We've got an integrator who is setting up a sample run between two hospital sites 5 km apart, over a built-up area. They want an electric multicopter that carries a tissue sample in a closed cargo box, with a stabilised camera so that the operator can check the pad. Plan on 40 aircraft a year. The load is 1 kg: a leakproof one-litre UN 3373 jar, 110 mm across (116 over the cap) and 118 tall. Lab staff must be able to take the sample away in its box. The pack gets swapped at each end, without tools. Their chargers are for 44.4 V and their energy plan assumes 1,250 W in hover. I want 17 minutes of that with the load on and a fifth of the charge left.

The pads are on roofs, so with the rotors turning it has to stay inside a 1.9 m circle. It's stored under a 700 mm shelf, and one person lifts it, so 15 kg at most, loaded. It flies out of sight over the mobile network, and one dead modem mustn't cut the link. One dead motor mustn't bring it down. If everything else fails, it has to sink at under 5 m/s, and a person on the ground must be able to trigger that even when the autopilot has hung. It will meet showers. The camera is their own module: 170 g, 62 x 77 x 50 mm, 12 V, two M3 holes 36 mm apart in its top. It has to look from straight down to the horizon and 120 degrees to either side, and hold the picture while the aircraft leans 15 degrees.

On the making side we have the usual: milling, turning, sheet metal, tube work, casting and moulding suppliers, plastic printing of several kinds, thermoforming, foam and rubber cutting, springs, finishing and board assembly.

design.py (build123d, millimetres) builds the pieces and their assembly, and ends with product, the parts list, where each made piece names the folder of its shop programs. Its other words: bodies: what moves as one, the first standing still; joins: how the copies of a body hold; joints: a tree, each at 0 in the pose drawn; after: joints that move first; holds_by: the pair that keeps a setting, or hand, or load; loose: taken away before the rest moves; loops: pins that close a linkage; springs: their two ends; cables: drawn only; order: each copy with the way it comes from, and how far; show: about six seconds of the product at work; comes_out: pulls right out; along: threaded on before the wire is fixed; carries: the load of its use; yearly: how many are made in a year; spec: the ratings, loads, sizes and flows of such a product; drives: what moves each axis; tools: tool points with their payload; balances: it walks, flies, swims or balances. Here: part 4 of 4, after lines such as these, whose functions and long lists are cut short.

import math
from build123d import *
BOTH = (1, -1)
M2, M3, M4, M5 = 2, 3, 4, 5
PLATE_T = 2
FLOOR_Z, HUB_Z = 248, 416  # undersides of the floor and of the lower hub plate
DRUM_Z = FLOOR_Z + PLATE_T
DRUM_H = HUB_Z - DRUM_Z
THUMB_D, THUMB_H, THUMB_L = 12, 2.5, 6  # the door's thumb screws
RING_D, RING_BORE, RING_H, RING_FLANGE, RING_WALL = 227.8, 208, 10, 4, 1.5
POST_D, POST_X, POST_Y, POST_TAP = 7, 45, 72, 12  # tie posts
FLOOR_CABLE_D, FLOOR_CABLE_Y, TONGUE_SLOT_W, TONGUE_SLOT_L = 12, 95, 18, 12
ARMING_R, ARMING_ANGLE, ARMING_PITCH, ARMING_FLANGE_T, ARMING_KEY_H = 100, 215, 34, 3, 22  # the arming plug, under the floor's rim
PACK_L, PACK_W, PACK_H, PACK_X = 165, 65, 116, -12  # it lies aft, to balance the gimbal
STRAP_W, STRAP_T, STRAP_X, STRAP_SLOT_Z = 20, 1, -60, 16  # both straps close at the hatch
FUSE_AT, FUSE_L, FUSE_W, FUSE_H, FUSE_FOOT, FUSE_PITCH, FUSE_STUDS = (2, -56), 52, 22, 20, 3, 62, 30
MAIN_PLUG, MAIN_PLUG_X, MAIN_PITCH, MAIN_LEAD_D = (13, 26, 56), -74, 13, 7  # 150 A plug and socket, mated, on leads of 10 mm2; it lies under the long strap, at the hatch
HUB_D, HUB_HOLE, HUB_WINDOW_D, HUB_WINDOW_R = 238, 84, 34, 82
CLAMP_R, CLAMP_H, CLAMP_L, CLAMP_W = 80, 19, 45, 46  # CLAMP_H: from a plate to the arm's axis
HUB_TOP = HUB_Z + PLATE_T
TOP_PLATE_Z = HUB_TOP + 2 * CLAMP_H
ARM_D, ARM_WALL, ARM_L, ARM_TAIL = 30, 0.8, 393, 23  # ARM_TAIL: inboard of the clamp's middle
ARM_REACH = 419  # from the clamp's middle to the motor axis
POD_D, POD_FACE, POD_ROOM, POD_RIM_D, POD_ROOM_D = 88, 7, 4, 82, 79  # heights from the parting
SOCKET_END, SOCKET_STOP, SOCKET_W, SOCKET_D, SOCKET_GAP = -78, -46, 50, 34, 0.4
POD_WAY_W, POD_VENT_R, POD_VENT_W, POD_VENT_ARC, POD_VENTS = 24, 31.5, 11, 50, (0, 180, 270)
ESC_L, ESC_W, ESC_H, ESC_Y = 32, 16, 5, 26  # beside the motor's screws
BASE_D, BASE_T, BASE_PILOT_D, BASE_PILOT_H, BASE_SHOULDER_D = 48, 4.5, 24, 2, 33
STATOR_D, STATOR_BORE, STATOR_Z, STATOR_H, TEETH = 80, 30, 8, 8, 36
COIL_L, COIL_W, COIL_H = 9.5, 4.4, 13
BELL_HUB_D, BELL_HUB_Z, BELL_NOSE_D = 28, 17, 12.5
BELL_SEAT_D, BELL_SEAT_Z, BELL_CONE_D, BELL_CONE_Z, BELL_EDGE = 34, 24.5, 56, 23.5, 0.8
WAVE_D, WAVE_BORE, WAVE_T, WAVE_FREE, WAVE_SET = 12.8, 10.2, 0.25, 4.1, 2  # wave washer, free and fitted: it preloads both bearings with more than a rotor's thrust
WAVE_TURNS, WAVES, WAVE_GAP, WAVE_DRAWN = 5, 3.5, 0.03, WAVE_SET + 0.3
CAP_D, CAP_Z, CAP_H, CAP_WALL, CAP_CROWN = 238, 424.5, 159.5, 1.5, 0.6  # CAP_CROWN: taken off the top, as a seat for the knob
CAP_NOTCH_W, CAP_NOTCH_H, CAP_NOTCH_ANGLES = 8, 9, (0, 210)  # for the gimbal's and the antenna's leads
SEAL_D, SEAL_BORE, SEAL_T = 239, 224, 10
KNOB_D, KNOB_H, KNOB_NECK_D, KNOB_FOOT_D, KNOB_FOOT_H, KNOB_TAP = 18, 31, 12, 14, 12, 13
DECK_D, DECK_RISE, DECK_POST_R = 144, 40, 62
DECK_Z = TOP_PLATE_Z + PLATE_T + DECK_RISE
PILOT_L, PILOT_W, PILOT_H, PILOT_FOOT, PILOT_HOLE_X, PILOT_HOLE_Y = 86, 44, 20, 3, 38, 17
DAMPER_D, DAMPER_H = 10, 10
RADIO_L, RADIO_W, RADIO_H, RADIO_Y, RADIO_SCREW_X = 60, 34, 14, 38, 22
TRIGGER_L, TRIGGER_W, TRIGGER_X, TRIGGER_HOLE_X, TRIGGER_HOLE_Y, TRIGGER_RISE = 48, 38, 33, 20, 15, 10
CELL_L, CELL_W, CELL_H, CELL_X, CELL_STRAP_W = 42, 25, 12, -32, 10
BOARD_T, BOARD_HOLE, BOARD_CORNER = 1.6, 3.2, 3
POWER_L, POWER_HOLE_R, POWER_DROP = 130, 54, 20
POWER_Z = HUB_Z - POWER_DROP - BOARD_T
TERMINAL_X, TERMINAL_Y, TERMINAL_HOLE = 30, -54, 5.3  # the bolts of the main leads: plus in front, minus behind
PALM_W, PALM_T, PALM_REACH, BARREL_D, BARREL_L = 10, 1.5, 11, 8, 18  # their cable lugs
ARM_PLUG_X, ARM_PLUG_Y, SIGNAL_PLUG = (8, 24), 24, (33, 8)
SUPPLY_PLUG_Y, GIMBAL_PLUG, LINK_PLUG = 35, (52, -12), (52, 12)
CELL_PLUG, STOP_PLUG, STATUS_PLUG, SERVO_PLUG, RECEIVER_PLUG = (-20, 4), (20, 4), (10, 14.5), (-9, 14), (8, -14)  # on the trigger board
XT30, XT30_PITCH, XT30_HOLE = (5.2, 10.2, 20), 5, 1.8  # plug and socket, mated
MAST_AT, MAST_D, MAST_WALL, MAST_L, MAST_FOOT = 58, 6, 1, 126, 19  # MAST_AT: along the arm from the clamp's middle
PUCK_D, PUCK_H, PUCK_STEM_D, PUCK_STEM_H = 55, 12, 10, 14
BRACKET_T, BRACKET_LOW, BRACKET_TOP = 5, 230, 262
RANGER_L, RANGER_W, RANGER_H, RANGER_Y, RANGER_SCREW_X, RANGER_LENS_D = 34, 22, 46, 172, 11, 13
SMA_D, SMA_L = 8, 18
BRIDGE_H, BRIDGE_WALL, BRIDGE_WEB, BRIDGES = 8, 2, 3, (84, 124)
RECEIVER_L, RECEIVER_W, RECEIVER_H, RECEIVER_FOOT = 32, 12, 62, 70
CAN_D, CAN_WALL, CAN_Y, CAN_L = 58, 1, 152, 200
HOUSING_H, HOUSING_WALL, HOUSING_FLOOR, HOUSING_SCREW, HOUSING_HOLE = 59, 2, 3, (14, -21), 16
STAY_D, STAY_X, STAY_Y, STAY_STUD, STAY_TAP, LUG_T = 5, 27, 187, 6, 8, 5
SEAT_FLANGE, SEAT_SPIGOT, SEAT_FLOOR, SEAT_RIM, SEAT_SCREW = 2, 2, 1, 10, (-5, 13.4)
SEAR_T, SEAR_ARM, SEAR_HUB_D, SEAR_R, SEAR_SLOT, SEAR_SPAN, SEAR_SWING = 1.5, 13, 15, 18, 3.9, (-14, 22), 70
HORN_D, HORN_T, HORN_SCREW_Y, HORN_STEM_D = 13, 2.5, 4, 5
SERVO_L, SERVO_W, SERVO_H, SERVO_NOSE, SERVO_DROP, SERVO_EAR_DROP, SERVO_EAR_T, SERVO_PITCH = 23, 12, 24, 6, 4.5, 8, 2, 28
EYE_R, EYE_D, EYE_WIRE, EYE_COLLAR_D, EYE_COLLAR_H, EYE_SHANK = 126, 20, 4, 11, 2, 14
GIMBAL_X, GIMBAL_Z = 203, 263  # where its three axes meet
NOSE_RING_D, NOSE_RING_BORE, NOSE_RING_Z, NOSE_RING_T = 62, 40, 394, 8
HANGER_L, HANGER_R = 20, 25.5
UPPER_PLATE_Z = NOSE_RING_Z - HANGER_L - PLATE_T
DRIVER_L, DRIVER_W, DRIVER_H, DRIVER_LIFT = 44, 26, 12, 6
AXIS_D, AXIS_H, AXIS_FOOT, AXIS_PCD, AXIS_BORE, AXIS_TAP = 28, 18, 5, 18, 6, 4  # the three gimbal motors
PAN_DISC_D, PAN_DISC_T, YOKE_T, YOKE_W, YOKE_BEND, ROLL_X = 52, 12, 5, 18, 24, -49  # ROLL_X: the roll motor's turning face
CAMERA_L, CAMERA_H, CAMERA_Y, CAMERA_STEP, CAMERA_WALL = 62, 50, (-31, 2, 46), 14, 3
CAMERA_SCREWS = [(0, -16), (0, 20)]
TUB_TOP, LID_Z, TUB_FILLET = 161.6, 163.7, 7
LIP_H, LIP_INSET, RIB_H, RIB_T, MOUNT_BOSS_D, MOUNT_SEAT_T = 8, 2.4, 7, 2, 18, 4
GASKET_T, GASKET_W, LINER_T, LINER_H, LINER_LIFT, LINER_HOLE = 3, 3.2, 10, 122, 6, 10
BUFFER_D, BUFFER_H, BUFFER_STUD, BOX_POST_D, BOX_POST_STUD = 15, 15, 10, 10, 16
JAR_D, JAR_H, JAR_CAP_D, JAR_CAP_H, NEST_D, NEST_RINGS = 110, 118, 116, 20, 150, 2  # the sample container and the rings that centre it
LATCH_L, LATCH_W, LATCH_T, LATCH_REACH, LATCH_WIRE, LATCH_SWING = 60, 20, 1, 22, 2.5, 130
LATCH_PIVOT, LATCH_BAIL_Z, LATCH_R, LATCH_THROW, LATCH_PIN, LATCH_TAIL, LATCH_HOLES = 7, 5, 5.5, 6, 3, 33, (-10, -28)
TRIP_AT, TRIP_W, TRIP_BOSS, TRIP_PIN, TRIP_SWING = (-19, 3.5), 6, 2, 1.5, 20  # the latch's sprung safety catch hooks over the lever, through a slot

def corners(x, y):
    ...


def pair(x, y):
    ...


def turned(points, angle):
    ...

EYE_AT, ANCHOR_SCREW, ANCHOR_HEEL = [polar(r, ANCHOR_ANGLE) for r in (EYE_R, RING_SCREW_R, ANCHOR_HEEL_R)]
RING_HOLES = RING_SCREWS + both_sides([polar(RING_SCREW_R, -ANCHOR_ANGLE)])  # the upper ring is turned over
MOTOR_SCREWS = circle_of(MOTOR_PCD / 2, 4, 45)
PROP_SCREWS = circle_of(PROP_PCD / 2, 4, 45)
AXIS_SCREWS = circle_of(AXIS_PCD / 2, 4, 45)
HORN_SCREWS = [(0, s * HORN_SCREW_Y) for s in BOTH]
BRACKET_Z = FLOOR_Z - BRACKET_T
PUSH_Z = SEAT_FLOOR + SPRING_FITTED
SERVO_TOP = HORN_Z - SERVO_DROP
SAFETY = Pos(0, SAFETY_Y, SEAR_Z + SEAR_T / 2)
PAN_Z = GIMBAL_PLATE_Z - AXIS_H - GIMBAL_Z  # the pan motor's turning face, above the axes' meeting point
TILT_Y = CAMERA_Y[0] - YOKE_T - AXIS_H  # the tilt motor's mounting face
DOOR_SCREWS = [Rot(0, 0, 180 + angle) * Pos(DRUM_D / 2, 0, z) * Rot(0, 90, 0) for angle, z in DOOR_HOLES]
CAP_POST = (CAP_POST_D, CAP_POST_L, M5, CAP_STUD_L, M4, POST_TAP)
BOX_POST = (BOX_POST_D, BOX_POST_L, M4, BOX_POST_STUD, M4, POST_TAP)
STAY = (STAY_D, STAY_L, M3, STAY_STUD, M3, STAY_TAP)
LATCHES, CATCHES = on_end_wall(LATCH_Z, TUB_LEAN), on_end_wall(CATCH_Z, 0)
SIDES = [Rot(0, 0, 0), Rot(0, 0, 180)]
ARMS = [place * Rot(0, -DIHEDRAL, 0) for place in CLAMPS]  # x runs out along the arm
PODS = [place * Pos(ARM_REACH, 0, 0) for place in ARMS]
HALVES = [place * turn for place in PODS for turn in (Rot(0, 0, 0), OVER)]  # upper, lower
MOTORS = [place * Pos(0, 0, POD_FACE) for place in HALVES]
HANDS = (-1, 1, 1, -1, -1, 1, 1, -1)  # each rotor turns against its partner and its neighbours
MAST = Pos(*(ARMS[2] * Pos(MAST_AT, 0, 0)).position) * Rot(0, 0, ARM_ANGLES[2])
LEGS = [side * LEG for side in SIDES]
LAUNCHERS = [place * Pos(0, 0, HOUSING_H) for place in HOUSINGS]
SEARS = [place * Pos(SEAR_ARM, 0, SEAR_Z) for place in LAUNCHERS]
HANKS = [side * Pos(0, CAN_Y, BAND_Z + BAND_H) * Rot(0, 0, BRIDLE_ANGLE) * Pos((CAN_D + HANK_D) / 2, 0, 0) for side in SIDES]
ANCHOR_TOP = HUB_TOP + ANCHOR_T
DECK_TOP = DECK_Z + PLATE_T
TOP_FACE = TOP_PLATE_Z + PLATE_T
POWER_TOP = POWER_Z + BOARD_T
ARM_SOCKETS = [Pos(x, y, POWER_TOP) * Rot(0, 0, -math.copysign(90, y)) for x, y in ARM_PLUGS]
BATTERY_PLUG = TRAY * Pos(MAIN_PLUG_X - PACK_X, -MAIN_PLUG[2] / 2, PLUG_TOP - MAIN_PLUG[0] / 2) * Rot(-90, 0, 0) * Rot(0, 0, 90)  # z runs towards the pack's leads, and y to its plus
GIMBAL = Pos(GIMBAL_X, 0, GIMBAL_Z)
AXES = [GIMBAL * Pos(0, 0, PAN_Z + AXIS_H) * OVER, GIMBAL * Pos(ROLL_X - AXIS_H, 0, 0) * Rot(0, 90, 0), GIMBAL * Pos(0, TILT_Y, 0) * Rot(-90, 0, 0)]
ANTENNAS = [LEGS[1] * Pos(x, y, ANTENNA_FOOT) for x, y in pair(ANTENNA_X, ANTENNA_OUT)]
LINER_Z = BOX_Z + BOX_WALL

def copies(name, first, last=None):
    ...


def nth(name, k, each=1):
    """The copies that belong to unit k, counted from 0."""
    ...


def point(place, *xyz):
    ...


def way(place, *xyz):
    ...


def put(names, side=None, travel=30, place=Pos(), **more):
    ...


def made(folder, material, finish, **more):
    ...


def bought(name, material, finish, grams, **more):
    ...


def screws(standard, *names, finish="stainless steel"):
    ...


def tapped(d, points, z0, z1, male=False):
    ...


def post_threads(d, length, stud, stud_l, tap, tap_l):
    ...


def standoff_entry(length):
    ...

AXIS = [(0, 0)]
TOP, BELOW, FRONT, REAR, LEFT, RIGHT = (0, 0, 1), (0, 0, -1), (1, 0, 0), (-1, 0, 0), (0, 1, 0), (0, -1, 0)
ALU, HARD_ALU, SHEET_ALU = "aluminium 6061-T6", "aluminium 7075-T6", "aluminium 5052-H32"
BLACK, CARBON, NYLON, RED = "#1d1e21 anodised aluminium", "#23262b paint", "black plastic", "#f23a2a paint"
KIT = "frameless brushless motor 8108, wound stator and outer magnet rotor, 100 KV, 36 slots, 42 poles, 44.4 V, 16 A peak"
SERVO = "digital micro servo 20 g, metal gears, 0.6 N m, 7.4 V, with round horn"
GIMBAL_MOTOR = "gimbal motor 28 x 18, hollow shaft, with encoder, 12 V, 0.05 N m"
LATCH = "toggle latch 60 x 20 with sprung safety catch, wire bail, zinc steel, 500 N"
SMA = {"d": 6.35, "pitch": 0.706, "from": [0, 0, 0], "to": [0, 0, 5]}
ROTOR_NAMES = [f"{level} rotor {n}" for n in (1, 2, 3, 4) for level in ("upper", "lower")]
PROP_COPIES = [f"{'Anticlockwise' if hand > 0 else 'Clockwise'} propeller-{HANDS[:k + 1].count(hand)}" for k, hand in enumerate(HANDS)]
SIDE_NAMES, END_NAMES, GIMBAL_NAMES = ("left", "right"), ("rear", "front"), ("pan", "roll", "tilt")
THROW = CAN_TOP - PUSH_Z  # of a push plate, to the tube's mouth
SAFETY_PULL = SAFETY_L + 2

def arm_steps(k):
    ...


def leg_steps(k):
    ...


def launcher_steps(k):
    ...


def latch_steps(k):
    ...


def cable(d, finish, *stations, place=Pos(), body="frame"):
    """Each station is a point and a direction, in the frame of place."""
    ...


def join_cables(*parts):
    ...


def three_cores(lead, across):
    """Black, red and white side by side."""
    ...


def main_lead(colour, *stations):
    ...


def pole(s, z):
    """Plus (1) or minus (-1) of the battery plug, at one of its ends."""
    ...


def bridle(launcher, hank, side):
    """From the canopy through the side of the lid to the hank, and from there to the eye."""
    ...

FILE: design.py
def arm_cables(k, s):
    """Plus, minus and signal of one speed controller; s is 1 for the upper and -1 for the lower one."""
    socket, (x, y) = ARM_SOCKETS[2 * k + (s < 0)], corners(*SIGNAL_PLUG)[k]
    leads = []
    for d, finish, lane, side in ((3, "red silicone", 9, 1), (3, "black silicone", 5.8, -1), (1.6, "white plastic", 2, 0)):
        run = cable(d, finish, ((ARM_REACH - ESC_L / 2, s * (ESC_Y - 7 + lane), s), REAR), ((ARM_REACH + SOCKET_STOP + 2, s * lane, 0), REAR), ((ARM_REACH + SOCKET_END, s * lane, 0), REAR), ((-ARM_TAIL, s * lane, 0), REAR), place=ARMS[k])
        if side:
            end = cable(d, finish, ((0, side * XT30_PITCH / 2, XT30[2]), BELOW), place=socket)
        else:
            end = cable(d, finish, ((x, y + s, HUB_Z), BELOW), ((x, y + s, POWER_TOP + 5), BELOW))
        leads.append(join_cables(run, end))
    return leads


def trigger_plug(x, y):
    return (TRIGGER_X + x, y, TRIGGER_TOP + 5)


def through_drum(side, x, out):
    """From above the deck down the inside of the drum and through a floor grommet, at this place in the bundle."""
    return [((x, side * (y + out), z), BELOW) for y, z in ((86, DECK_Z), (86, HUB_Z), (FLOOR_CABLE_Y, DRUM_Z + 20), (FLOOR_CABLE_Y, BRACKET_Z))]


PILOT_Z, RADIO_Z, TRIGGER_TOP = TOP_FACE + DAMPER_H + 7, DECK_TOP + RADIO_H / 2, DECK_TOP + TRIGGER_RISE + BOARD_T
NOTCH_Z, DRIVER_Z = HUB_TOP + SEAL_T + 2, UPPER_PLATE_Z + PLATE_T + DRIVER_LIFT
FUSE_TOP, SOCKET_TOP, BARREL_Z = DRUM_Z + FUSE_H, FLOOR_Z + MAIN_PLUG[0], POWER_Z - BARREL_L
MAIN_BEND = 3.2 * MAIN_LEAD_D
BEND_Y, BEND_Z = MAIN_PLUG[2] / 2 + MAIN_BEND, BATTERY_PLUG.position.Z - MAIN_BEND  # where the main leads hang beside the pack
BARRELS = pair(TERMINAL_X - PALM_REACH, TERMINAL_Y)
ARMING_PINS = turned([(ARMING_R, -s * MAIN_PITCH / 2) for s in BOTH], ARMING_ANGLE)
FUSE_ENDS = [(FUSE_AT[0] + s * FUSE_STUDS / 2, FUSE_AT[1]) for s in BOTH]
# Each antenna lead from its leg's inside to its plug: the rear one hangs in a loop, the front one crosses between the struts
ANTENNA_WAYS = [
    [((30, -20, 55), (0.3, 0.2, -1)), ((40, 2, -20), BELOW), ((20, 3, -40), REAR)],
    [((64, -26, 30), (0, 0.1, -1)), ((52, -4, -4), (-0.7, 0.6, -0.5)), ((24, 6, -23), (-1, 0, -0.5)), ((10, 3, -28), (-1, -0.3, 0))],
]
SERVO_FOOT = FLOOR_Z + HOUSING_H + SERVO_TOP - SERVO_H

product = {
    "name": "Medical delivery multicopter, coaxial X8",
    "yearly": 40,
    "pieces": {
        "Floor": made("floor", ALU, BLACK), "Drum": made("drum", SHEET_ALU, CARBON), "Battery door": made("battery_door", SHEET_ALU, "#161c2a paint"),
        "Drum ring": made("drum_ring", ALU, BLACK, threads=tapped(M3, RING_HOLES, 0, RING_FLANGE)),
        "Tie post": made("tie_post", ALU, BLACK, threads=tapped(M4, AXIS, 0, POST_TAP) + tapped(M4, AXIS, DRUM_H, DRUM_H - POST_TAP)),
        "Battery tray": made("battery_tray", SHEET_ALU, "aluminium"), "Battery pad": made("battery_pad", "foam", "dark grey foam"),
        "Battery": bought("lithium polymer pack 12S 44.4 V 10 Ah 15 C, with protection board and thermistor", "lithium polymer", "blue plastic", 2380),
        "Long strap": bought("hook-and-loop strap 20 x 550", "fabric", "black fabric", 8, flexible=True),
        "Cross strap": bought("hook-and-loop strap 20 x 400", "fabric", "black fabric", 6, flexible=True),
        "Cell strap": bought("hook-and-loop strap 10 x 120", "fabric", "black fabric", 1, flexible=True),
        "Main fuse": bought("bolt-down fuse 125 A 58 V in a covered holder", "PA6", NYLON, 35),
        "Hub plate": made("hub_plate", ALU, BLACK), "Top plate": made("top_plate", ALU, BLACK), "Arm clamp": made("arm_clamp", ALU, BLACK, threads=tapped(M3, AXIS, CLAMP_H, ARM_D / 2)),
        "Arm": made("arm", HARD_ALU, RED), "Arm grommet": made("arm_grommet", "foam", "white foam"), "Arm bung": made("arm_bung", "foam", "white foam"),
        "Pod half": made("pod_half", ALU, BLACK),
        "Light strip": bought("LED strip 8 mm in clear silicone, 5 V 1 W, red and green, self-adhesive", "silicone", "#c9ccd6 plastic", 5, flexible=True),
        "Speed controller": bought("brushless speed controller 12S 20 A, sensorless, with 5 V output, potted, IP67", "FR4 in resin", NYLON, 11),
        "Motor base": made("motor_base", ALU, BLACK, threads=tapped(M3, MOTOR_SCREWS, 0, BASE_T)),
        "Stator": bought(KIT, "electrical steel and copper", "copper", 115),
        "Magnet ring": bought(KIT, "steel and neodymium", "blackened steel", 54),
        "Bearing outer ring": {"bought": "BEARING 6800"}, "Bearing inner ring": {"bought": "BEARING 6800"},  # shielded; only the outer ring is pressed
        "Wave washer": bought(f"wave spring washer 12.8 x 10.2 x 0.25, {WAVE_TURNS} turns of {WAVES} waves, {WAVE_FREE} free, 55 N at {WAVE_SET}", "spring steel", "bright steel", 0.5, flexible=True),
        "Motor shaft": made("motor_shaft", "stainless steel 420", "stainless steel"), "Bearing spacer": made("bearing_spacer", ALU, "aluminium"),
        "Circlip": bought("shaft circlip DIN 471 10 x 1, groove 9.6 x 1.1", "spring steel", "blackened spring steel", 0.43),
        "Motor bell": made("motor_bell", HARD_ALU, BLACK, threads=tapped(M3, PROP_SCREWS, BELL_HUB_Z, BELL_SEAT_Z)),
        "Anticlockwise propeller": bought("carbon propeller 26 x 8.5 inch, anticlockwise", "carbon laminate on foam", "#26282c plastic", 62),
        "Clockwise propeller": bought("carbon propeller 26 x 8.5 inch, clockwise", "carbon laminate on foam", "#26282c plastic", 62),
        "Propeller washer": made("propeller_washer", ALU, BLACK),
        "Power board": made("power_board", "FR4", "green"), "Trigger board": made("trigger_board", "FR4", "green"),
        "Battery plug": bought("keyed anti-spark plug and socket on leads, 8 mm contacts, 150 A continuous", "PA6", "yellow plastic", 40),
        "Arming plug": bought("anti-spark loop key switch and panel socket, 8 mm contacts, 150 A continuous", "PA6", "red plastic", 45),
        "Cable lug": bought("tubular cable lug 10 mm2, M5, angled 90 degrees, tinned copper", "copper", "zinc steel", 5),
        "Floor grommet": bought("EPDM cable grommet, hole 12, bore 8, plate 2", "rubber", "black rubber", 0.8, flexible=True),
        "Gimbal bush": bought("nylon cable bush, hole 8, bore 6, plate 2", "PA6", NYLON, 0.2),
        "Arm plug": bought("XT30U plug and board socket, 15 A continuous, 30 A peak", "PA6", "yellow plastic", 2),
        "Damper": bought("silicone damper 10 x 10 M3, two tapped holes", "silicone", "blue silicone", 2, threads=tapped(M3, AXIS, 0, 4.5) + tapped(M3, AXIS, DAMPER_H, DAMPER_H - 4.5)),
        "Autopilot": bought("autopilot with inertial unit and barometer, 8 motor outputs, 5 V 2.5 W", "ABS", "orange plastic", 75),
        "Deck": made("deck", ALU, BLACK),
        "Radio": bought("LTE telemetry modem, 5 V 2 W", "aluminium", "aluminium", 35, threads=tapped(M3, pair(RADIO_SCREW_X, 0), 0, 6)),
        "Trigger cell": bought("lithium polymer pack 2S 7.4 V 450 mAh, with protection board and thermistor", "lithium polymer", "blue plastic", 25),
        "Cap post": made("cap_post", ALU, BLACK, threads=post_threads(*CAP_POST)),
        "Cap seal": made("cap_seal", "foam", "black foam"), "Short seal": made("short_seal", "foam", "black foam"), "Long seal": made("long_seal", "foam", "black foam"),
        "Cap": made("cap", "ABS", "white plastic"),
        "Knob washer": bought("EPDM sealing washer 5 x 14 x 1", "rubber EPDM", "black rubber", 0.2),
        "Cap knob": made("cap_knob", ALU, "aluminium", threads=tapped(M5, AXIS, 0, KNOB_TAP)),
        "Mast clamp": made("mast_clamp", "PA12", NYLON), "Mast": made("mast", HARD_ALU, BLACK),
        "Satellite antenna": bought("satellite receiver and compass 55 mm, with mast socket, 5 V 0.3 W", "ABS", NYLON, 32),
        "Leg bracket": made("leg_bracket", HARD_ALU, BLACK, threads=tapped(M3, pair(STAY_X, STAY_Y), BRACKET_TOP, BRACKET_TOP - STAY_TAP)),
        "Strut": made("strut", HARD_ALU, CARBON), "Skid": made("skid", HARD_ALU, CARBON),
        "Skid tee": made("skid_tee", "PA12", NYLON), "Ball foot": made("ball_foot", "PA12", NYLON), "Antenna bridge": made("antenna_bridge", "PA12", NYLON),
        "Rod antenna": bought("LTE rod antenna 180 mm, SMA", "ABS", NYLON, 20, threads=[{"male": False, **SMA}]),
        "Antenna plug": bought("SMA cable plug", "brass", "brass", 4, threads=[{"male": True, **SMA}]),
        "Hand receiver": bought("radio receiver for the hand-held parachute trigger, 7.4 V 0.3 W", "ABS", NYLON, 16),
        "Rangefinder": bought("laser rangefinder 100 m, 5 V 1 W", "ABS", "dark grey plastic", 35, threads=tapped(M3, pair(RANGER_SCREW_X, 0), 0, -7)),
        "Launcher housing": made("launcher_housing", "PA12", NYLON),
        "Stay": made("stay", HARD_ALU, "#c99a86 anodised aluminium", threads=post_threads(*STAY)),
        "Servo": bought(SERVO, "aluminium", NYLON, 18.5), "Servo horn": bought(SERVO, "aluminium", "aluminium", 1.5, threads=tapped(M2, HORN_SCREWS, 0, -HORN_T)),
        "Sear": made("sear", "stainless steel 304", "dark grey paint"), "Spring seat": made("spring_seat", ALU, BLACK),
        "Launcher tube": made("launcher_tube", ALU, "#33363c paint"), "Launcher spring": made("launcher_spring", "stainless steel 304", "stainless steel"),
        "Spring clip": made("spring_clip", "stainless steel 303", "stainless steel"),
        "Push plate": made("push_plate", "acetal (POM)", NYLON), "Latch pin": made("latch_pin", "stainless steel 303", "stainless steel"),
        "Sear screw": bought("shoulder screw 3 x 3, M2, stainless", "stainless steel 304", "stainless steel", 0.4, threads=tapped(M2, AXIS, 0, -HORN_T, True)),
        "Safety pin": bought("detent pin 3 x 60 with ring, stainless", "stainless steel 304", "stainless steel", 5),
        "Canopy": bought("annular parachute canopy 2.5 m2 of light ripstop nylon, drag coefficient 2.2, packed", "fabric", "orange fabric", 140),
        "Bridle hank": bought("bridle of aramid cord 3 x 1500, 4 kN, in a hank with break ties", "fabric", "white fabric", 8),
        "Anchor bar": made("anchor_bar", HARD_ALU, BLACK),
        "Launcher lid": made("launcher_lid", "PA12", RED), "Canister band": made("canister_band", "PA12", NYLON),
        "Lid ring": {"bought": "ORING 52x2", "material": "silicone"},  # 40 Shore A and greased: it holds with about 14 N, and breaks away under 35
        "Bridle eye": bought("closed eye bolt M5 x 14, stainless A2, breaking at 4 kN", "stainless steel 304", "stainless steel", 8, threads=tapped(M5, AXIS, 0, -EYE_SHANK, True)),
        "Gimbal bracket": made("gimbal_bracket", "PA12", "#2c2d30 plastic"), "Gimbal plate": made("gimbal_plate", ALU, BLACK),
        "Damper ball": bought("gimbal damper ball 14 x 10 for 100 g, 0.8 N/mm, silicone, with drop pin", "silicone", "black silicone", 1.5, flexible=True),
        "Gimbal driver": bought("three-axis gimbal controller, 12 V 1.5 A, on adhesive feet", "ABS", NYLON, 18),
        "Gimbal stator": bought(GIMBAL_MOTOR, "aluminium", BLACK, 24, threads=tapped(M2, AXIS_SCREWS, 0, AXIS_TAP)),
        "Gimbal rotor": bought(GIMBAL_MOTOR, "aluminium", BLACK, 16, threads=tapped(M2, AXIS_SCREWS, AXIS_H, AXIS_H - AXIS_TAP)),
        "Pan arm": made("pan_arm", "PA12", NYLON), "Roll arm": made("roll_arm", "PA12", NYLON), "Camera cradle": made("camera_cradle", "PA12", NYLON),
        "Camera": bought("zoom and thermal camera module, 12 V 4 W", "aluminium", "#34363a paint", 170, threads=tapped(M3, CAMERA_SCREWS, CAMERA_H / 2, CAMERA_H / 2 - 7)),
        "Box post": made("box_post", ALU, BLACK, threads=post_threads(*BOX_POST)),
        "Box isolator": bought("fail-safe vibration isolator for hanging loads, 15 x 15, M4 male and female, 100 N", "steel and rubber", "black rubber", 7, threads=tapped(M4, AXIS, 0, 5) + tapped(M4, AXIS, BUFFER_H, BUFFER_H + BUFFER_STUD, True)),
        "Box lid": made("box_lid", "PA12", RED), "Box tub": made("box_tub", "ABS", "#f23a2a plastic"), "Latch pad": made("latch_pad", "ABS", "white plastic"), "Box gasket": made("box_gasket", "foam", "white foam"),
        "Lid liner": made("lid_liner", "foam", "white foam"), "Jar nest": made("jar_nest", "foam", "white foam"), "Jar pad": made("jar_pad", "foam", "white foam"),
        "Flat liner": made("flat_liner", "foam", "white foam"), "Side liner": made("side_liner", "foam", "white foam"), "End liner": made("end_liner", "foam", "white foam"),
        "Sample container": bought("leakproof specimen jar 1 litre, UN 3373, with absorbent", "PP", "white plastic", 85, prop=True),
        "Latch base": bought(LATCH, "zinc steel", "zinc steel", 4.6), "Latch lever": bought(LATCH, "zinc steel", "zinc steel", 6.6), "Latch bail": bought(LATCH, "zinc steel", "zinc steel", 3.1),
        "Safety catch": bought(LATCH, "zinc steel", "zinc steel", 1.5),
        "Catch plate": bought("catch plate for toggle latch 60, 20 wide, zinc steel, 600 N", "zinc steel", "zinc steel", 2.5),
        "Power standoff": standoff_entry(POWER_DROP), "Deck standoff": standoff_entry(DECK_RISE), "Trigger standoff": standoff_entry(TRIGGER_RISE), "Gimbal standoff": standoff_entry(HANGER_L),
        "Pod pin": bought("grooved pin 3 x 5, round head, steel, ISO 8746", "mild steel", "zinc steel", 0.45),
        # Every screw or stud that goes into a metal thread without a lock nut gets medium threadlocker, but for the door's screws and the cap's knob.
        **screws("ISO7380 M3x6", "Arm screw", "Ring screw", "Power screw", "Damper screw", "Deck screw", "Radio screw", "Trigger screw", "Gimbal plate screw"),
        "Door screw": bought("captive knurled thumb screw M3 x 6, low form, stainless, blackened", "stainless steel 304", "blackened steel", 2.4, threads=tapped(M3, AXIS, 0, -THUMB_L, True)),
        **screws("ISO7380 M3x8", "Tray screw", "Camera screw"), **screws("ISO7380 M3x10", "Arming screw", "Fuse screw"), **screws("ISO7380 M3x12", "Bracket screw", "Stay screw", "Hanger screw", "Anchor screw"),
        **screws("ISO7380 M3x16", "Propeller screw", finish="blackened steel"), **screws("ISO7380 M3x20", "Pod bolt", "Mast bolt"), **screws("ISO7380 M3x25", "Strut bolt"),
        **screws("ISO7380 M3x16", "Heel screw", "Nose screw"), **screws("ISO7380 M3x30", "Tee bolt"), **screws("ISO7380 M5x12", "Terminal screw"),
        **screws("ISO7380 M4x10", "Post screw"), **screws("ISO7380 M4x8", "Lid screw"), **screws("ISO4762 M3x45", "Clamp bolt"),
        **screws("ISO4762 M2x5", "Short axis screw"), **screws("ISO4762 M2x8", "Axis screw"),
        **screws("ISO10642 M3x8", "Motor screw"), **screws("ISO10642 M3x10", "Rangefinder screw"),
        **screws("TAPPING 2.9x13", "Housing screw", "Seat screw"), **screws("TAPPING 2.9x9.5", "Band screw", "Latch screw"), **screws("TAPPING 2.2x6.5", "Servo screw"),
        **screws("ISO10511 M3", "Arming nut", "Fuse nut", "Tray nut", "Pod nut", "Mast nut", "Bracket nut", "Strut nut", "Tee nut", "Heel nut", "Nose nut"),
        **screws("CLINCH M3", "Door nut", "Clamp nut"), **screws("ISO10511 M5", "Eye nut", "Terminal nut"),
    },
    "bodies": {
        "frame": ["Floor-1"],
        **{name: [*nth("Motor bell", k), *nth("Magnet ring", k), *nth("Motor shaft", k), *nth("Bearing spacer", k), *nth("Wave washer", k), *nth("Circlip", k), *nth("Bearing inner ring", k, 2), PROP_COPIES[k], *nth("Propeller washer", k), *nth("Propeller screw", k, 4)] for k, name in enumerate(ROTOR_NAMES)},
        "pan": ["Gimbal rotor-1", "Pan arm-1", "Gimbal stator-2", *nth("Axis screw", 0, 4), *nth("Axis screw", 2, 4)],
        "roll": ["Gimbal rotor-2", "Roll arm-1", "Gimbal stator-3", *nth("Axis screw", 1, 4), *nth("Axis screw", 3, 4)],
        "tilt": ["Gimbal rotor-3", "Camera cradle-1", "Camera-1", *nth("Short axis screw", 1, 4), *copies("Camera screw", 1, 2)],
        **{f"{side} sear": [*nth("Servo horn", k), *nth("Sear", k), *nth("Sear screw", k, 2)] for k, side in enumerate(SIDE_NAMES)},
        **{f"{side} safety pin": nth("Safety pin", k) for k, side in enumerate(SIDE_NAMES)},
        **{f"{side} parachute": [f"{name}-{k + 1}" for name in ("Push plate", "Latch pin", "Canopy", "Launcher lid", "Lid ring")] for k, side in enumerate(SIDE_NAMES)},
        "tub": ["Box tub-1", "Flat liner-1", *copies("Jar nest", 1, NEST_RINGS), *copies("Side liner", 1, 2), *copies("End liner", 1, 2), "Sample container-1", *copies("Latch pad", 1, 2), *copies("Latch base", 1, 2), *copies("Latch screw", 1, 4)],
        **{f"{end} {part}": nth(f"Latch {part}", k) for k, end in enumerate(END_NAMES) for part in ("lever", "bail")},
        **{f"{end} safety catch": nth("Safety catch", k) for k, end in enumerate(END_NAMES)},
    },
    # The arms are pinched between bolted halves, at the hub and in the pods; a screw's tip and a grooved pin locate them.
    # To change one, take out that screw, slacken its four clamp bolts and draw it out with its plug.
    "joins": [
        *[[ring, "Drum-1", "glue"] for ring in copies("Drum ring", 1, 2)],
        *[[nut, "Drum-1", "press"] for nut in copies("Door nut", 1, 3)], *[[nut, "Hub plate-1", "press"] for nut in copies("Clamp nut", 1, 16)],
        ["Battery pad-1", "Battery tray-1", "glue"],
        *[[strap, held, "tie"] for strap in ("Long strap-1", "Cross strap-1") for held in ("Battery tray-1", "Battery-1")],
        *[["Cell strap-1", held, "tie"] for held in ("Deck-1", "Trigger cell-1")],
        *[join for n in (1, 2, 3, 4) for join in (
            [f"Pod pin-{n}", f"Pod half-{2 * n - 1}", "press"],
            [f"Arm grommet-{n}", f"Arm-{n}", "glue"], [f"Light strip-{n}", f"Pod half-{2 * n}", "glue"], [f"Ball foot-{n}", f"Skid-{(n + 1) // 2}", "glue"],
            [f"Damper ball-{n}", "Gimbal plate-1", "snap"], [f"Damper ball-{n}", "Gimbal plate-2", "snap"])],
        *[join for n in range(1, 9) for join in (
            [f"Circlip-{n}", f"Motor shaft-{n}", "snap"], [f"Speed controller-{n}", f"Pod half-{n}", "glue"], [f"Stator-{n}", f"Motor base-{n}", "glue"],
            [f"Magnet ring-{n}", f"Motor bell-{n}", "glue"], [f"Motor shaft-{n}", f"Motor bell-{n}", "press"],
            [f"Arm plug-{n}", "Power board-1", "solder"], [f"Arm bung-{n}", f"Arm-{(n + 1) // 2}", "glue"])],
        *[[f"Bearing outer ring-{n}", f"Motor base-{(n + 1) // 2}", "press"] for n in range(1, 17)],
        ["Long strap-1", "Battery plug-1", "tie"],
        ["Mast clamp-1", "Arm-3", "clamp"], ["Mast-1", "Mast clamp-1", "glue"], ["Satellite antenna-1", "Mast-1", "glue"], ["Gimbal driver-1", "Gimbal plate-2", "glue"],
        *[join for n in (1, 2) for join in (
            [f"Skid tee-{n}", f"Skid-{n}", "glue"], [f"Antenna bridge-{n}", "Strut-3", "glue"], [f"Rod antenna-{n}", "Antenna bridge-1", "glue"], ["Hand receiver-1", f"Antenna bridge-{n}", "glue"],
            [f"Launcher tube-{n}", f"Spring seat-{n}", "glue"], [f"Launcher spring-{n}", f"Spring seat-{n}", "glue"], [f"Latch pin-{n}", f"Push plate-{n}", "press"], [f"Bridle hank-{n}", f"Launcher tube-{n}", "tie"],
            *[[f"{name} seal-{n}", "Hub plate-1", "glue"] for name in ("Cap", "Short", "Long")], [f"Gimbal bush-{n}", f"Gimbal plate-{n}", "glue"],
            [f"Canopy-{n}", f"Push plate-{n}", "rests"], [f"Launcher lid-{n}", f"Canopy-{n}", "rests"],  # the lid's ring grips the tube and holds both down
            [f"Floor grommet-{n}", "Floor-1", "snap"], [f"Latch pad-{n}", "Box tub-1", "glue"], [f"Side liner-{n}", "Box tub-1", "glue"], [f"End liner-{n}", "Box tub-1", "glue"])],
        ["Flat liner-1", "Box tub-1", "glue"], ["Lid liner-1", "Box lid-1", "glue"], ["Box gasket-1", "Box lid-1", "glue"], ["Sample container-1", "Flat liner-1", "rests"],
        ["Jar nest-1", "Flat liner-1", "glue"], ["Jar nest-2", "Jar nest-1", "glue"], ["Jar pad-1", "Lid liner-1", "glue"],
    ],
    "joints": [
        *[{"name": name, "type": "hinge", "on": "frame", "moves": name, "at": point(MOTORS[k], 0, 0, STATOR_Z), "axis": way(PODS[k // 2], *TOP)} for k, name in enumerate(ROTOR_NAMES)],
        *[{"name": name, "type": "hinge", "on": on, "moves": name, "at": point(place, 0, 0, AXIS_H / 2), "axis": axis, "range": span}
          for name, on, place, axis, span in zip(GIMBAL_NAMES, ("frame", "pan", "roll"), AXES, (TOP, FRONT, RIGHT), ([-150, 150], [-35, 35], [-20, 120]))],
        *[joint for k, side in enumerate(SIDE_NAMES) for joint in (
            {"name": f"{side} safety pin", "type": "slide", "on": "frame", "moves": f"{side} safety pin", "at": point(LAUNCHERS[k] * SAFETY, 0, 0, 0), "axis": way(SIDES[k], *REAR), "range": [0, SAFETY_PULL], "loose": True},
            {"name": f"{side} sear", "type": "hinge", "on": "frame", "moves": f"{side} sear", "at": point(SEARS[k], 0, 0, 0), "axis": TOP, "range": [0, SEAR_SWING], "after": {f"{side} safety pin": SAFETY_PULL}},
            {"name": f"{side} parachute", "type": "slide", "on": "frame", "moves": f"{side} parachute", "at": point(LAUNCHERS[k], 0, 0, PUSH_Z), "axis": TOP, "range": [0, THROW],
             "after": {f"{side} safety pin": SAFETY_PULL, f"{side} sear": SEAR_SWING}, "comes_out": True, "holds_by": [f"Sear-{k + 1}", f"Latch pin-{k + 1}"]})],
        # A shut lever lies past centre, where the gasket (firm cellular EPDM, 70 kPa when squeezed by 30%) keeps it with 60 N a bail, and its safety catch hooks over it.
        {"name": "tub", "type": "slide", "on": "frame", "moves": "tub", "at": [0, 0, TUB_TOP], "axis": BELOW, "range": [0, LIP_H],
         "after": {f"{end} {part}": swing for end in END_NAMES for part, swing in (("safety catch", TRIP_SWING), ("lever", LATCH_SWING))}, "comes_out": True, "holds_by": ["Latch bail-1", "Catch plate-1"]},
        *[joint for n, end, place in zip((1, 2), END_NAMES, LATCHES) for joint in (
            {"name": f"{end} safety catch", "type": "hinge", "on": "tub", "moves": f"{end} safety catch", "at": point(place, TRIP_AT[0], 0, TRIP_AT[1]), "axis": way(place, *LEFT), "range": [0, TRIP_SWING],
             "holds_by": [f"Safety catch-{n}", f"Latch base-{n}"]},
            {"name": f"{end} lever", "type": "hinge", "on": "tub", "moves": f"{end} lever", "at": point(place, 0, 0, LATCH_PIVOT), "axis": way(place, *LEFT), "range": [0, LATCH_SWING],
             "after": {f"{end} safety catch": TRIP_SWING}, "holds_by": [f"Safety catch-{n}", f"Latch lever-{n}"]},
            {"name": f"{end} bail", "type": "hinge", "on": f"{end} lever", "moves": f"{end} bail", "at": point(place, -LATCH_THROW, 0, LATCH_BAIL_Z), "axis": way(place, *RIGHT)})],
    ],
    "loops": [{"between": ["frame", f"{end} bail"], "type": "slot", "along": TOP, "at": point(place, LATCH_REACH - LATCH_WIRE / 2, 0, LATCH_BAIL_Z), "axis": way(place, *LEFT)} for end, place in zip(END_NAMES, LATCHES)],
    "springs": [{"copy": f"Launcher spring-{k + 1}", "from": ["frame", point(LAUNCHERS[k], 0, 0, SEAT_FLOOR)], "to": [f"{side} parachute", point(LAUNCHERS[k], 0, 0, PUSH_Z)]} for k, side in enumerate(SIDE_NAMES)],
    # A rotor gives 0.095 N m an ampere: 0.5 N m at 2,550 rpm to hover, 1.15 N m at 3,900 rpm; then a pair lifts 70 N, and all four 2.2 times the loaded weight.
    # A sear slides under 69 N on both its PTFE-coated faces, 13 from the servo's axis: 0.27 N m at a friction of 0.15.
    "drives": [
        *[{"joint": name, "by": [f"Stator-{k + 1}", f"Magnet ring-{k + 1}"], "rated": 0.9, "peak": 1.4, "speed": 24000} for k, name in enumerate(ROTOR_NAMES)],
        *[{"joint": name, "by": [f"Gimbal stator-{k + 1}", f"Gimbal rotor-{k + 1}"], "rated": 0.05, "peak": 0.1, "speed": 180} for k, name in enumerate(GIMBAL_NAMES)],
        *[{"joint": f"{side} sear", "by": [f"Servo-{k + 1}", f"Servo horn-{k + 1}"], "rated": 0.3, "peak": 0.6, "speed": 600} for k, side in enumerate(SIDE_NAMES)],
    ],
    "tools": [{"on": "Box tub-1", "at": [0, 0, LINER_Z + LINER_T], "payload_kg": 1}],
    "carries": [{"on": ["Box tub-1"], "newtons": 10}],
    "balances": True,
    # Rails:
    #   44.4 V, 28 A hovering, 105 A at full thrust, 128 A at the motors' peak: pack > battery plug > arming plug (both 150 A) > 125 A main fuse > bolted lugs > shunts
    #     > eight 20 A fuses > eight arm plugs > leads of 1.5 mm2 > eight speed controllers. A short in one branch opens its own fuse, and seven rotors fly on.
    #   5 V A and 5 V B, 2.5 A each for 1.6 A of loads: two regulators on the power board, each behind its own fuse > autopilot, which feeds radios, satellite receiver and rangefinder.
    #   12 V, 2 A, behind a third fuse: regulator > gimbal controller > three gimbal motors with their encoders, and the camera; a second lead brings the autopilot's commands and takes the video back.
    #   7.4 V, 2 A: trigger cell, charged from the 12 V rail > 3 A fuse on the trigger board > its own 3.3 V, and a switch > two servos and the hand receiver.
    # Each motor has three phases from the controller in its pod; the upper one feeds the pod's lights. The autopilot's eight motor signals pass a gate on the power board.
    # Stop: the trigger board shuts that gate by a line of its own, whatever the autopilot does, before it fires or on the hand trigger's stop button. From power-up it keeps the gate shut
    #   until the hand trigger frees it, so no rotor turns while someone is at the aircraft. Pulling the arming plug cuts drives and avionics.
    # The trigger board sleeps until the autopilot wakes it, reports its cell's voltage before take-off, and fires only between take-off and landing; on the ground the safety pins bar the sears.
    #   After take-off a silent autopilot counts as flight: only a reported landing or the hand trigger puts the board back to sleep.
    "cables": [
        *[main_lead(colour, (pole(s, MAIN_PLUG[2]), LEFT), ((MAIN_PLUG_X - s * MAIN_PITCH / 2, BEND_Y + 2, BEND_Z - 2), BELOW), ((MAIN_PLUG_X + STRAP_W + 2 - s * MAIN_PITCH / 2, PACK_W / 2, BEND_Z - 2 * MAIN_BEND), (0.5, -1, -0.3)))
          for colour, s in (("red", 1), ("black", -1))],
        main_lead("red", (pole(1, 0), RIGHT), ((pole(1, 0)[0], -BEND_Y, BEND_Z), BELOW), ((*ARMING_PINS[0], SOCKET_TOP), BELOW)),
        main_lead("red", ((*ARMING_PINS[1], SOCKET_TOP), TOP), (((ARMING_PINS[1][0] + FUSE_ENDS[1][0]) / 2, FUSE_AT[1] - 2, FUSE_TOP + 30), FRONT), ((*FUSE_ENDS[1], FUSE_TOP), BELOW)),
        main_lead("red", ((*FUSE_ENDS[0], FUSE_TOP), TOP), ((*BARRELS[0], BARREL_Z), TOP)),
        main_lead("black", (pole(-1, 0), RIGHT), ((pole(-1, 0)[0], -BEND_Y, BEND_Z), BELOW), (((pole(-1, 0)[0] + BARRELS[1][0]) / 2, -BEND_Y - 2, BEND_Z - 26), FRONT), ((*BARRELS[1], BEND_Z), TOP), ((*BARRELS[1], BARREL_Z), TOP)),
        cable(3, "white plastic", ((12, PILOT_W / 2, PILOT_Z), LEFT), ((12, PILOT_W / 2 + 12, TOP_PLATE_Z), BELOW), ((0, 0, HUB_Z), BELOW), ((0, 0, POWER_TOP + 5), BELOW)),
        cable(2, "grey plastic", ((*LINK_PLUG, POWER_TOP + 5), TOP), ((62, 9, HUB_Z - 3), (1, -0.3, 0.1)), ((HUB_WINDOW_R - 4, 8, HUB_TOP + 4), TOP), ((78, 8, DECK_Z), TOP), ((66, 6, TRIGGER_TOP + 18), REAR), (trigger_plug(*STOP_PLUG), BELOW)),
        *[lead for k in range(4) for s in BOTH for lead in arm_cables(k, s)],

        *[cable(3, "black silicone", ((ESC_L / 2, ESC_Y - 5, 1), FRONT), ((POD_VENT_R - 1, 12, POD_FACE + STATOR_Z + (STATOR_H - COIL_H) / 2), TOP), place=half) for half in HALVES],
        *[cable(1.2, "red plastic", ((ESC_L / 2, ESC_Y + 2, 0), FRONT), ((26, 14, -2), RIGHT), ((POD_ROOM_D / 2 - 4, 0, -1), FRONT), ((POD_RIM_D / 2, 0, -1), FRONT), place=pod) for pod in PODS],
        *[cable(2.5, "red plastic", ((0, s * SUPPLY_PLUG_Y, POWER_TOP + 5), TOP), ((0, s * SUPPLY_PLUG_Y, TOP_PLATE_Z), TOP), ((0, s * PILOT_W / 2, PILOT_Z), (0, -s, 0))) for s in BOTH],
        *[cable(2, "grey plastic", ((PILOT_HOLE_X - 5, s * 6, PILOT_Z), FRONT), ((58, s * 30, PILOT_Z + 4), (0.6, s, 0.1)), ((68, s * 46, DECK_Z), TOP), ((RADIO_L / 2, s * (RADIO_Y + 4), RADIO_Z), REAR)) for s in BOTH],
        cable(1.6, "grey plastic", ((PILOT_HOLE_X - 5, 0, PILOT_Z), FRONT), ((50, 0, PILOT_Z), FRONT), ((66, 12, PILOT_Z + 6), (1, 0.3, 0.4)), ((78, 14, DECK_Z), TOP), ((62, 14, TRIGGER_TOP + 20), REAR), (trigger_plug(*STATUS_PLUG), BELOW)),
        cable(2, "red plastic", ((CELL_X + CELL_L / 2 - 4, 8, DECK_TOP + CELL_H), TOP), ((0, 10, TRIGGER_TOP + 18), FRONT), (trigger_plug(*CELL_PLUG), BELOW)),
        *[core for s in BOTH for core in three_cores(cable(
            1.1, None, (trigger_plug(SERVO_PLUG[0], s * SERVO_PLUG[1]), TOP), ((16, s * 45, TRIGGER_TOP + 22), (-0.3, s, 0)), *through_drum(s, 0, 2.6),
            ((0, s * 122, BRACKET_Z - 18), (0, s, 0)), ((s * 2.5, s * (CAN_Y - 3), BRACKET_Z), TOP), ((s * 2.5, s * (CAN_Y - 3), SERVO_FOOT), TOP)), FRONT)],
        cable(1.6, "black plastic", (trigger_plug(*RECEIVER_PLUG), TOP), ((22, -48, TRIGGER_TOP + 24), (-0.3, -1, 0)), *through_drum(-1, 0, 0.9), ((0, -150, BRACKET_Z - 36), (0, -1, -0.5)), (point(LEGS[1], 0, (BRIDGE_WEB + RECEIVER_W) / 2, RECEIVER_FOOT + RECEIVER_H), way(LEGS[1], *BELOW))),
        cable(1.6, "black plastic", ((-8, PILOT_W / 2, PILOT_Z), LEFT), ((-8, 66, PILOT_Z), LEFT), *through_drum(1, 0, -1)[1:], ((0, 122, BRACKET_Z - 26), LEFT), ((0, RANGER_Y - RANGER_W / 2, BRACKET_Z - 26), LEFT)),
        *[join_cables(
            cable(2.5, "black plastic", ((-RADIO_L / 2 - 6, s * RADIO_Y, RADIO_Z), REAR), ((-58 - 1.4 * s, s * RADIO_Y - 20, RADIO_Z + 4), RIGHT), ((-28, -78 - 1.4 * s, RADIO_Z + 2), (1, -0.3, -0.3)),
                  *through_drum(-1, -1.4 * s, -1.5)[1:], ((-20 - 14 * s, -152, 185), (-0.2 - 0.3 * s, -0.6, -1))),
            cable(2.5, "black plastic", *stations, ((0, 0, -SMA_L), TOP), place=place)) for s, place, stations in zip(BOTH, ANTENNAS, ANTENNA_WAYS)],
        join_cables(
            cable(3, "black plastic", ((0, -PUCK_D / 2, MAST_FOOT + MAST_L + 6), RIGHT), ((0, -PUCK_D / 2 - 12, MAST_FOOT + MAST_L - 6), BELOW), ((0, -18, MAST_FOOT + MAST_L - 28), (0, 1, -0.6)), ((0, -5, MAST_L - 30), BELOW), ((0, -10, 58), (0, -0.2, -1)), ((4, -30, 12), (0, -0.3, -1)), place=MAST),
            cable(3, "black plastic", ((CAP_D / 2 + 4, 0, NOTCH_Z), REAR), ((CAP_D / 2 - 8, 0, NOTCH_Z), REAR), place=Rot(0, 0, CAP_NOTCH_ANGLES[1])),
            cable(3, "black plastic", ((-88, -22, TOP_PLATE_Z), (0.2, 0.4, 1)), ((-55, -10, PILOT_Z), FRONT), ((5 - PILOT_HOLE_X, -8, PILOT_Z), FRONT))),
        *[cable(d, "black plastic", *start, ((100, y, NOTCH_Z), FRONT), ((CAP_D / 2 + 30, y, NOTCH_Z), FRONT), ((GIMBAL_X - 8, y, NOSE_RING_Z), BELOW), ((GIMBAL_X - 8, y, DRIVER_Z + DRIVER_H), BELOW)) for d, y, start in (
            (3, -1.2, [((*GIMBAL_PLUG, POWER_TOP + 5), TOP), ((62, -9, HUB_Z - 3), (1, 0.3, 0.1)), ((HUB_WINDOW_R, -3, HUB_TOP), (1, 0.2, 0.7))]),
            (2, 1.5, [((PILOT_HOLE_X - 5, 11, PILOT_Z), FRONT), ((66, 9, PILOT_Z - 3), (1, 0, -0.4)), ((84, 4, TOP_PLATE_Z - 8), BELOW)]))],
        *three_cores(cable(1, None, ((0, DRIVER_W / 2, DRIVER_Z - GIMBAL_Z + 4), LEFT), ((0, 35, PAN_Z + AXIS_H + 14), BELOW), ((0, 35, PAN_Z + AXIS_H), BELOW), ((0, AXIS_D / 2, PAN_Z + AXIS_H - 3), RIGHT), place=GIMBAL), FRONT),
        *three_cores(cable(
            1, None, ((0, 0, DRIVER_Z - GIMBAL_Z), BELOW), ((0, 0, PAN_Z + 2), BELOW), ((0, 0, PAN_Z - PAN_DISC_T), BELOW, "pan"), ((-14, 0, PAN_Z - PAN_DISC_T - 6), REAR, "pan"),
            ((ROLL_X, 0, PAN_Z - PAN_DISC_T - 8), (-1, 0, -0.3), "pan"), ((ROLL_X - AXIS_H + 2.5, 0, AXIS_D / 2), BELOW, "pan"), place=GIMBAL), LEFT),
        *three_cores(cable(
            1, None, ((ROLL_X - AXIS_H + 2, 0, 0), FRONT, "pan"), ((ROLL_X + 1, 0, 0), FRONT), ((ROLL_X + YOKE_T + 2.5, -8, 0), RIGHT), ((ROLL_X + YOKE_T + 4, -30, 0), (0.2, -1, 0)),
            ((-AXIS_D / 2, TILT_Y + 2.5, 0), FRONT), place=GIMBAL, body="roll"), TOP),
        *three_cores(cable(1, None, ((0, TILT_Y + 2, 0), LEFT, "roll"), ((0, CAMERA_Y[0], 0), LEFT), place=GIMBAL, body="tilt"), TOP),
        *[cord for places in zip(LAUNCHERS, HANKS, SIDES) for cord in bridle(*places)],
    ],
    "order": [
        put("Floor-1"), put(copies("Floor grommet", 1, 2), TOP, 10), put("Arming plug-1", BELOW, 15), put(copies("Arming screw", 1, 2), BELOW, 15), put(copies("Arming nut", 1, 2), TOP, 10),
        put("Main fuse-1", TOP), put(copies("Fuse screw", 1, 2), TOP, 15), put(copies("Fuse nut", 1, 2), BELOW, 10),
        put("Battery tray-1", TOP), put(copies("Tray screw", 1, 4), TOP), put(copies("Tray nut", 1, 4), BELOW, 10), put("Battery pad-1", TOP),
        {"group": "drum", "steps": [put("Drum-1"), *[put(f"Door nut-{k + 1}", BELOW, 10, place) for k, place in enumerate(DOOR_SCREWS)], put("Drum ring-1", BELOW, 15), put("Drum ring-2", TOP, 15)]},
        put("@drum", TOP, 180), put(copies("Ring screw", 1, 4), BELOW, 10),
        put(copies("Leg bracket", 1, 2), BELOW, 25), put(copies("Bracket screw", 1, 8), BELOW, 15), put(copies("Bracket nut", 1, 4), TOP, 10),
        put(copies("Box post", 1, 4), BELOW, 20), put(copies("Tie post", 1, 4), TOP, 170),
        *leg_steps(0), *leg_steps(1), put("Rangefinder-1", path=[[0, 0, -20], [0, 80, 0]]), put(copies("Rangefinder screw", 1, 2), TOP),
        put(copies("Stay", 1, 4), TOP, 10), *launcher_steps(0), *launcher_steps(1),
        put(copies("Rod antenna", 1, 2), TOP, 90, LEGS[1]), put(copies("Antenna plug", 1, 2), BELOW, 7, LEGS[1]),
        {"group": "power", "steps": [
            put("Power board-1"), put(copies("Arm plug", 1, 8), TOP, 10), put(copies("Cable lug", 1, 2), BELOW, 10), put(copies("Terminal screw", 1, 2), BELOW, 25), put(copies("Terminal nut", 1, 2), TOP, 12),
            put(copies("Power standoff", 1, 4), TOP, 10), put(copies("Power screw", 1, 4), BELOW, 10)]},
        {"group": "hub", "steps": [
            put("Hub plate-1"), put(copies("Clamp nut", 1, 16), BELOW, 10), put("@power", BELOW, 10), put(copies("Power screw", 5, 8), TOP, 10),
            put(copies("Anchor bar", 1, 2), TOP, 10), put(copies("Heel screw", 1, 2), TOP, 20), put(copies("Heel nut", 1, 2), BELOW, 10), put(copies("Bridle eye", 1, 2), TOP, 16), put(copies("Eye nut", 1, 2), BELOW, 10),
            put("Gimbal bracket-1", FRONT, 40), put(copies("Nose screw", 1, 4), BELOW, 20), put(copies("Nose nut", 1, 4), TOP, 8)]},
        put("@hub", TOP, 110), put(copies("Ring screw", 5, 12), TOP, 10), put(copies("Anchor screw", 1, 2), TOP, 15), put(copies("Post screw", 1, 4), TOP, 12),
        put(copies("Canister band", 1, 2), TOP, 110), *[put(f"Band screw-{k + 1}", path=[[0, 0, -14], [60 * s, 0, 0]]) for k, s in enumerate((1, -1, -1, 1))],
        put([f"{name} seal-{n}" for name in ("Cap", "Short", "Long") for n in (1, 2)], TOP, 60), put(copies("Bridle hank", 1, 2), in_place="tied"), put(copies("Arm clamp", 1, 4), TOP),
        *[step for k in range(4) for step in arm_steps(k)],
        {"group": "top plate", "steps": [put("Top plate-1"), put(copies("Damper", 1, 4) + copies("Deck standoff", 1, 4), TOP, 10), put(copies("Damper screw", 1, 4) + copies("Deck screw", 1, 4), BELOW, 10)]},
        put("@top plate", TOP), put(copies("Clamp bolt", 1, 16), TOP, 50), put("Autopilot-1", TOP, 40), put(copies("Damper screw", 5, 8), TOP, 10),
        {"group": "deck", "steps": [
            put("Deck-1"), put([*copies("Radio", 1, 2), *copies("Trigger standoff", 1, 4), "Trigger cell-1", "Cap post-1"], TOP, 10),
            put([*copies("Radio screw", 1, 4), *copies("Trigger screw", 1, 4), "Post screw-5"], BELOW, 12), put("Cell strap-1", in_place="tied"), put("Trigger board-1", TOP, 10), put(copies("Trigger screw", 5, 8), TOP, 10)]},
        put("@deck", TOP), put(copies("Deck screw", 5, 8), TOP, 10),
        {"group": "camera", "steps": [
            put("Roll arm-1"), put(["Gimbal stator-2", "Gimbal rotor-2"], REAR, 10), put(nth("Axis screw", 1, 4), FRONT, 10),
            put(["Gimbal stator-3", "Gimbal rotor-3"], LEFT, 10), put(nth("Axis screw", 3, 4), RIGHT, 10),
            put("Camera cradle-1", LEFT, 10), put(nth("Short axis screw", 1, 4), LEFT, 10), put("Camera-1", FRONT, 60), put(copies("Camera screw", 1, 2), TOP, 10)]},
        {"group": "upper plate", "steps": [
            put("Gimbal plate-2"), put("Gimbal bush-2", TOP, 10), put(copies("Gimbal standoff", 1, 4), TOP, 10), put(copies("Gimbal plate screw", 1, 4), BELOW, 10), put("Gimbal driver-1", TOP, 25)]},
        {"group": "gimbal", "steps": [
            put("Gimbal plate-1"), put("Gimbal bush-1", TOP, 10), put(copies("Damper ball", 1, 4), TOP, 10),
            put(["Gimbal stator-1", "Gimbal rotor-1"], BELOW, 10), put(nth("Short axis screw", 0, 4), TOP, 10), put("@upper plate", TOP, 10),
            put("Pan arm-1", BELOW, 10), put(nth("Axis screw", 0, 4), BELOW, 20), put("@camera", FRONT, 40), put(nth("Axis screw", 2, 4), REAR, 10)]},
        put("@gimbal", BELOW, 20), put(copies("Hanger screw", 1, 4), TOP, 15),
        put("Battery-1", path=[[0, 0, 8.5], [-230, 0, 0]]), put("Cross strap-1", in_place="tied"), put("Battery plug-1", REAR, 70), put("Long strap-1", in_place="tied"),
        put("Battery door-1", REAR, 30), *[put(f"Door screw-{k + 1}", TOP, 10, place) for k, place in enumerate(DOOR_SCREWS)],
        put("Cap-1", TOP, 190), put("Knob washer-1", TOP, 15), put("Cap knob-1", TOP, 15), put("Mast-1", TOP, 25), put("Satellite antenna-1", TOP, 20),
        put(copies("Box isolator", 1, 4), BELOW, 12),
        {"group": "box lid", "steps": [put("Box lid-1"), put("Lid liner-1", BELOW, 40), put("Jar pad-1", BELOW, 30), put("Box gasket-1", BELOW, 12), *[step for k in (0, 1) for step in (put(f"Catch plate-{k + 1}", TOP, 10, CATCHES[k]), put(nth("Latch screw", k + 2, 2), TOP, 12, CATCHES[k]))]]},
        put("@box lid", REAR, 300), put(copies("Lid screw", 1, 4), BELOW, 25),
        {"group": "tub", "steps": [
            put("Box tub-1"), *[put(f"Latch pad-{k + 1}", path=[[10 * v for v in way(side, *FRONT)], [0, 0, 50]]) for k, side in enumerate(SIDES)],
            *[put(f"Side liner-{k + 1}", path=[[10 * v for v in way(side, *RIGHT)], [0, 0, 140]]) for k, side in enumerate(SIDES)],
            *[put(f"End liner-{k + 1}", path=[[10 * v for v in way(side, *REAR)], [0, 0, 140]]) for k, side in enumerate(SIDES)],
            put("Flat liner-1", TOP, 140), *[put(ring, TOP, 130) for ring in copies("Jar nest", 1, NEST_RINGS)], put("Sample container-1", TOP, 130)]},
        put("@tub", path=[[0, 0, -15], [-300, 0, 0]]), *latch_steps(0), *latch_steps(1),
        *[step for k, place in enumerate(MOTORS) for step in (put(PROP_COPIES[k], TOP, 15, place), put(f"Propeller washer-{k + 1}", TOP, 10, place), put(nth("Propeller screw", k, 4), TOP, 20, place))],
    ],
    "show": [
        {"move": {f"{side} safety pin": SAFETY_PULL for side in SIDE_NAMES}, "seconds": 0.5},
        {"move": {**{name: hand * 720 for name, hand in zip(ROTOR_NAMES, HANDS)}, "tilt": 80}, "seconds": 1.5, "steady": True},
        {"move": {**{name: hand * 2160 for name, hand in zip(ROTOR_NAMES, HANDS)}, "pan": 80, "roll": 20}, "seconds": 1.5, "steady": True},
        {"move": {**{name: hand * 3600 for name, hand in zip(ROTOR_NAMES, HANDS)}, "pan": -80, "roll": -20}, "seconds": 1.5, "steady": True},
        {"move": {**{name: hand * 4320 for name, hand in zip(ROTOR_NAMES, HANDS)}, "pan": 0, "roll": 0, "tilt": 0}, "seconds": 1.5},
    ],
    "spec": {"grams": 10300, "volts": 44.4, "watts": 1250, "run_hours": 0.28, "loads": [
        {"on": "Pod half-1", "newtons": 70, "way": way(PODS[0], *TOP), "at": point(PODS[0], 0, 0, POD_FACE)},  # a coaxial pair at full thrust; the four arms are alike
        {"on": "Bridle eye-1", "newtons": 800, "way": TOP, "at": [*EYE_AT, ANCHOR_TOP + EYE_D]},  # both canopies open at 20 m/s: 13 g on the loaded aircraft, which then sinks at 4.3 m/s
    ]},
}
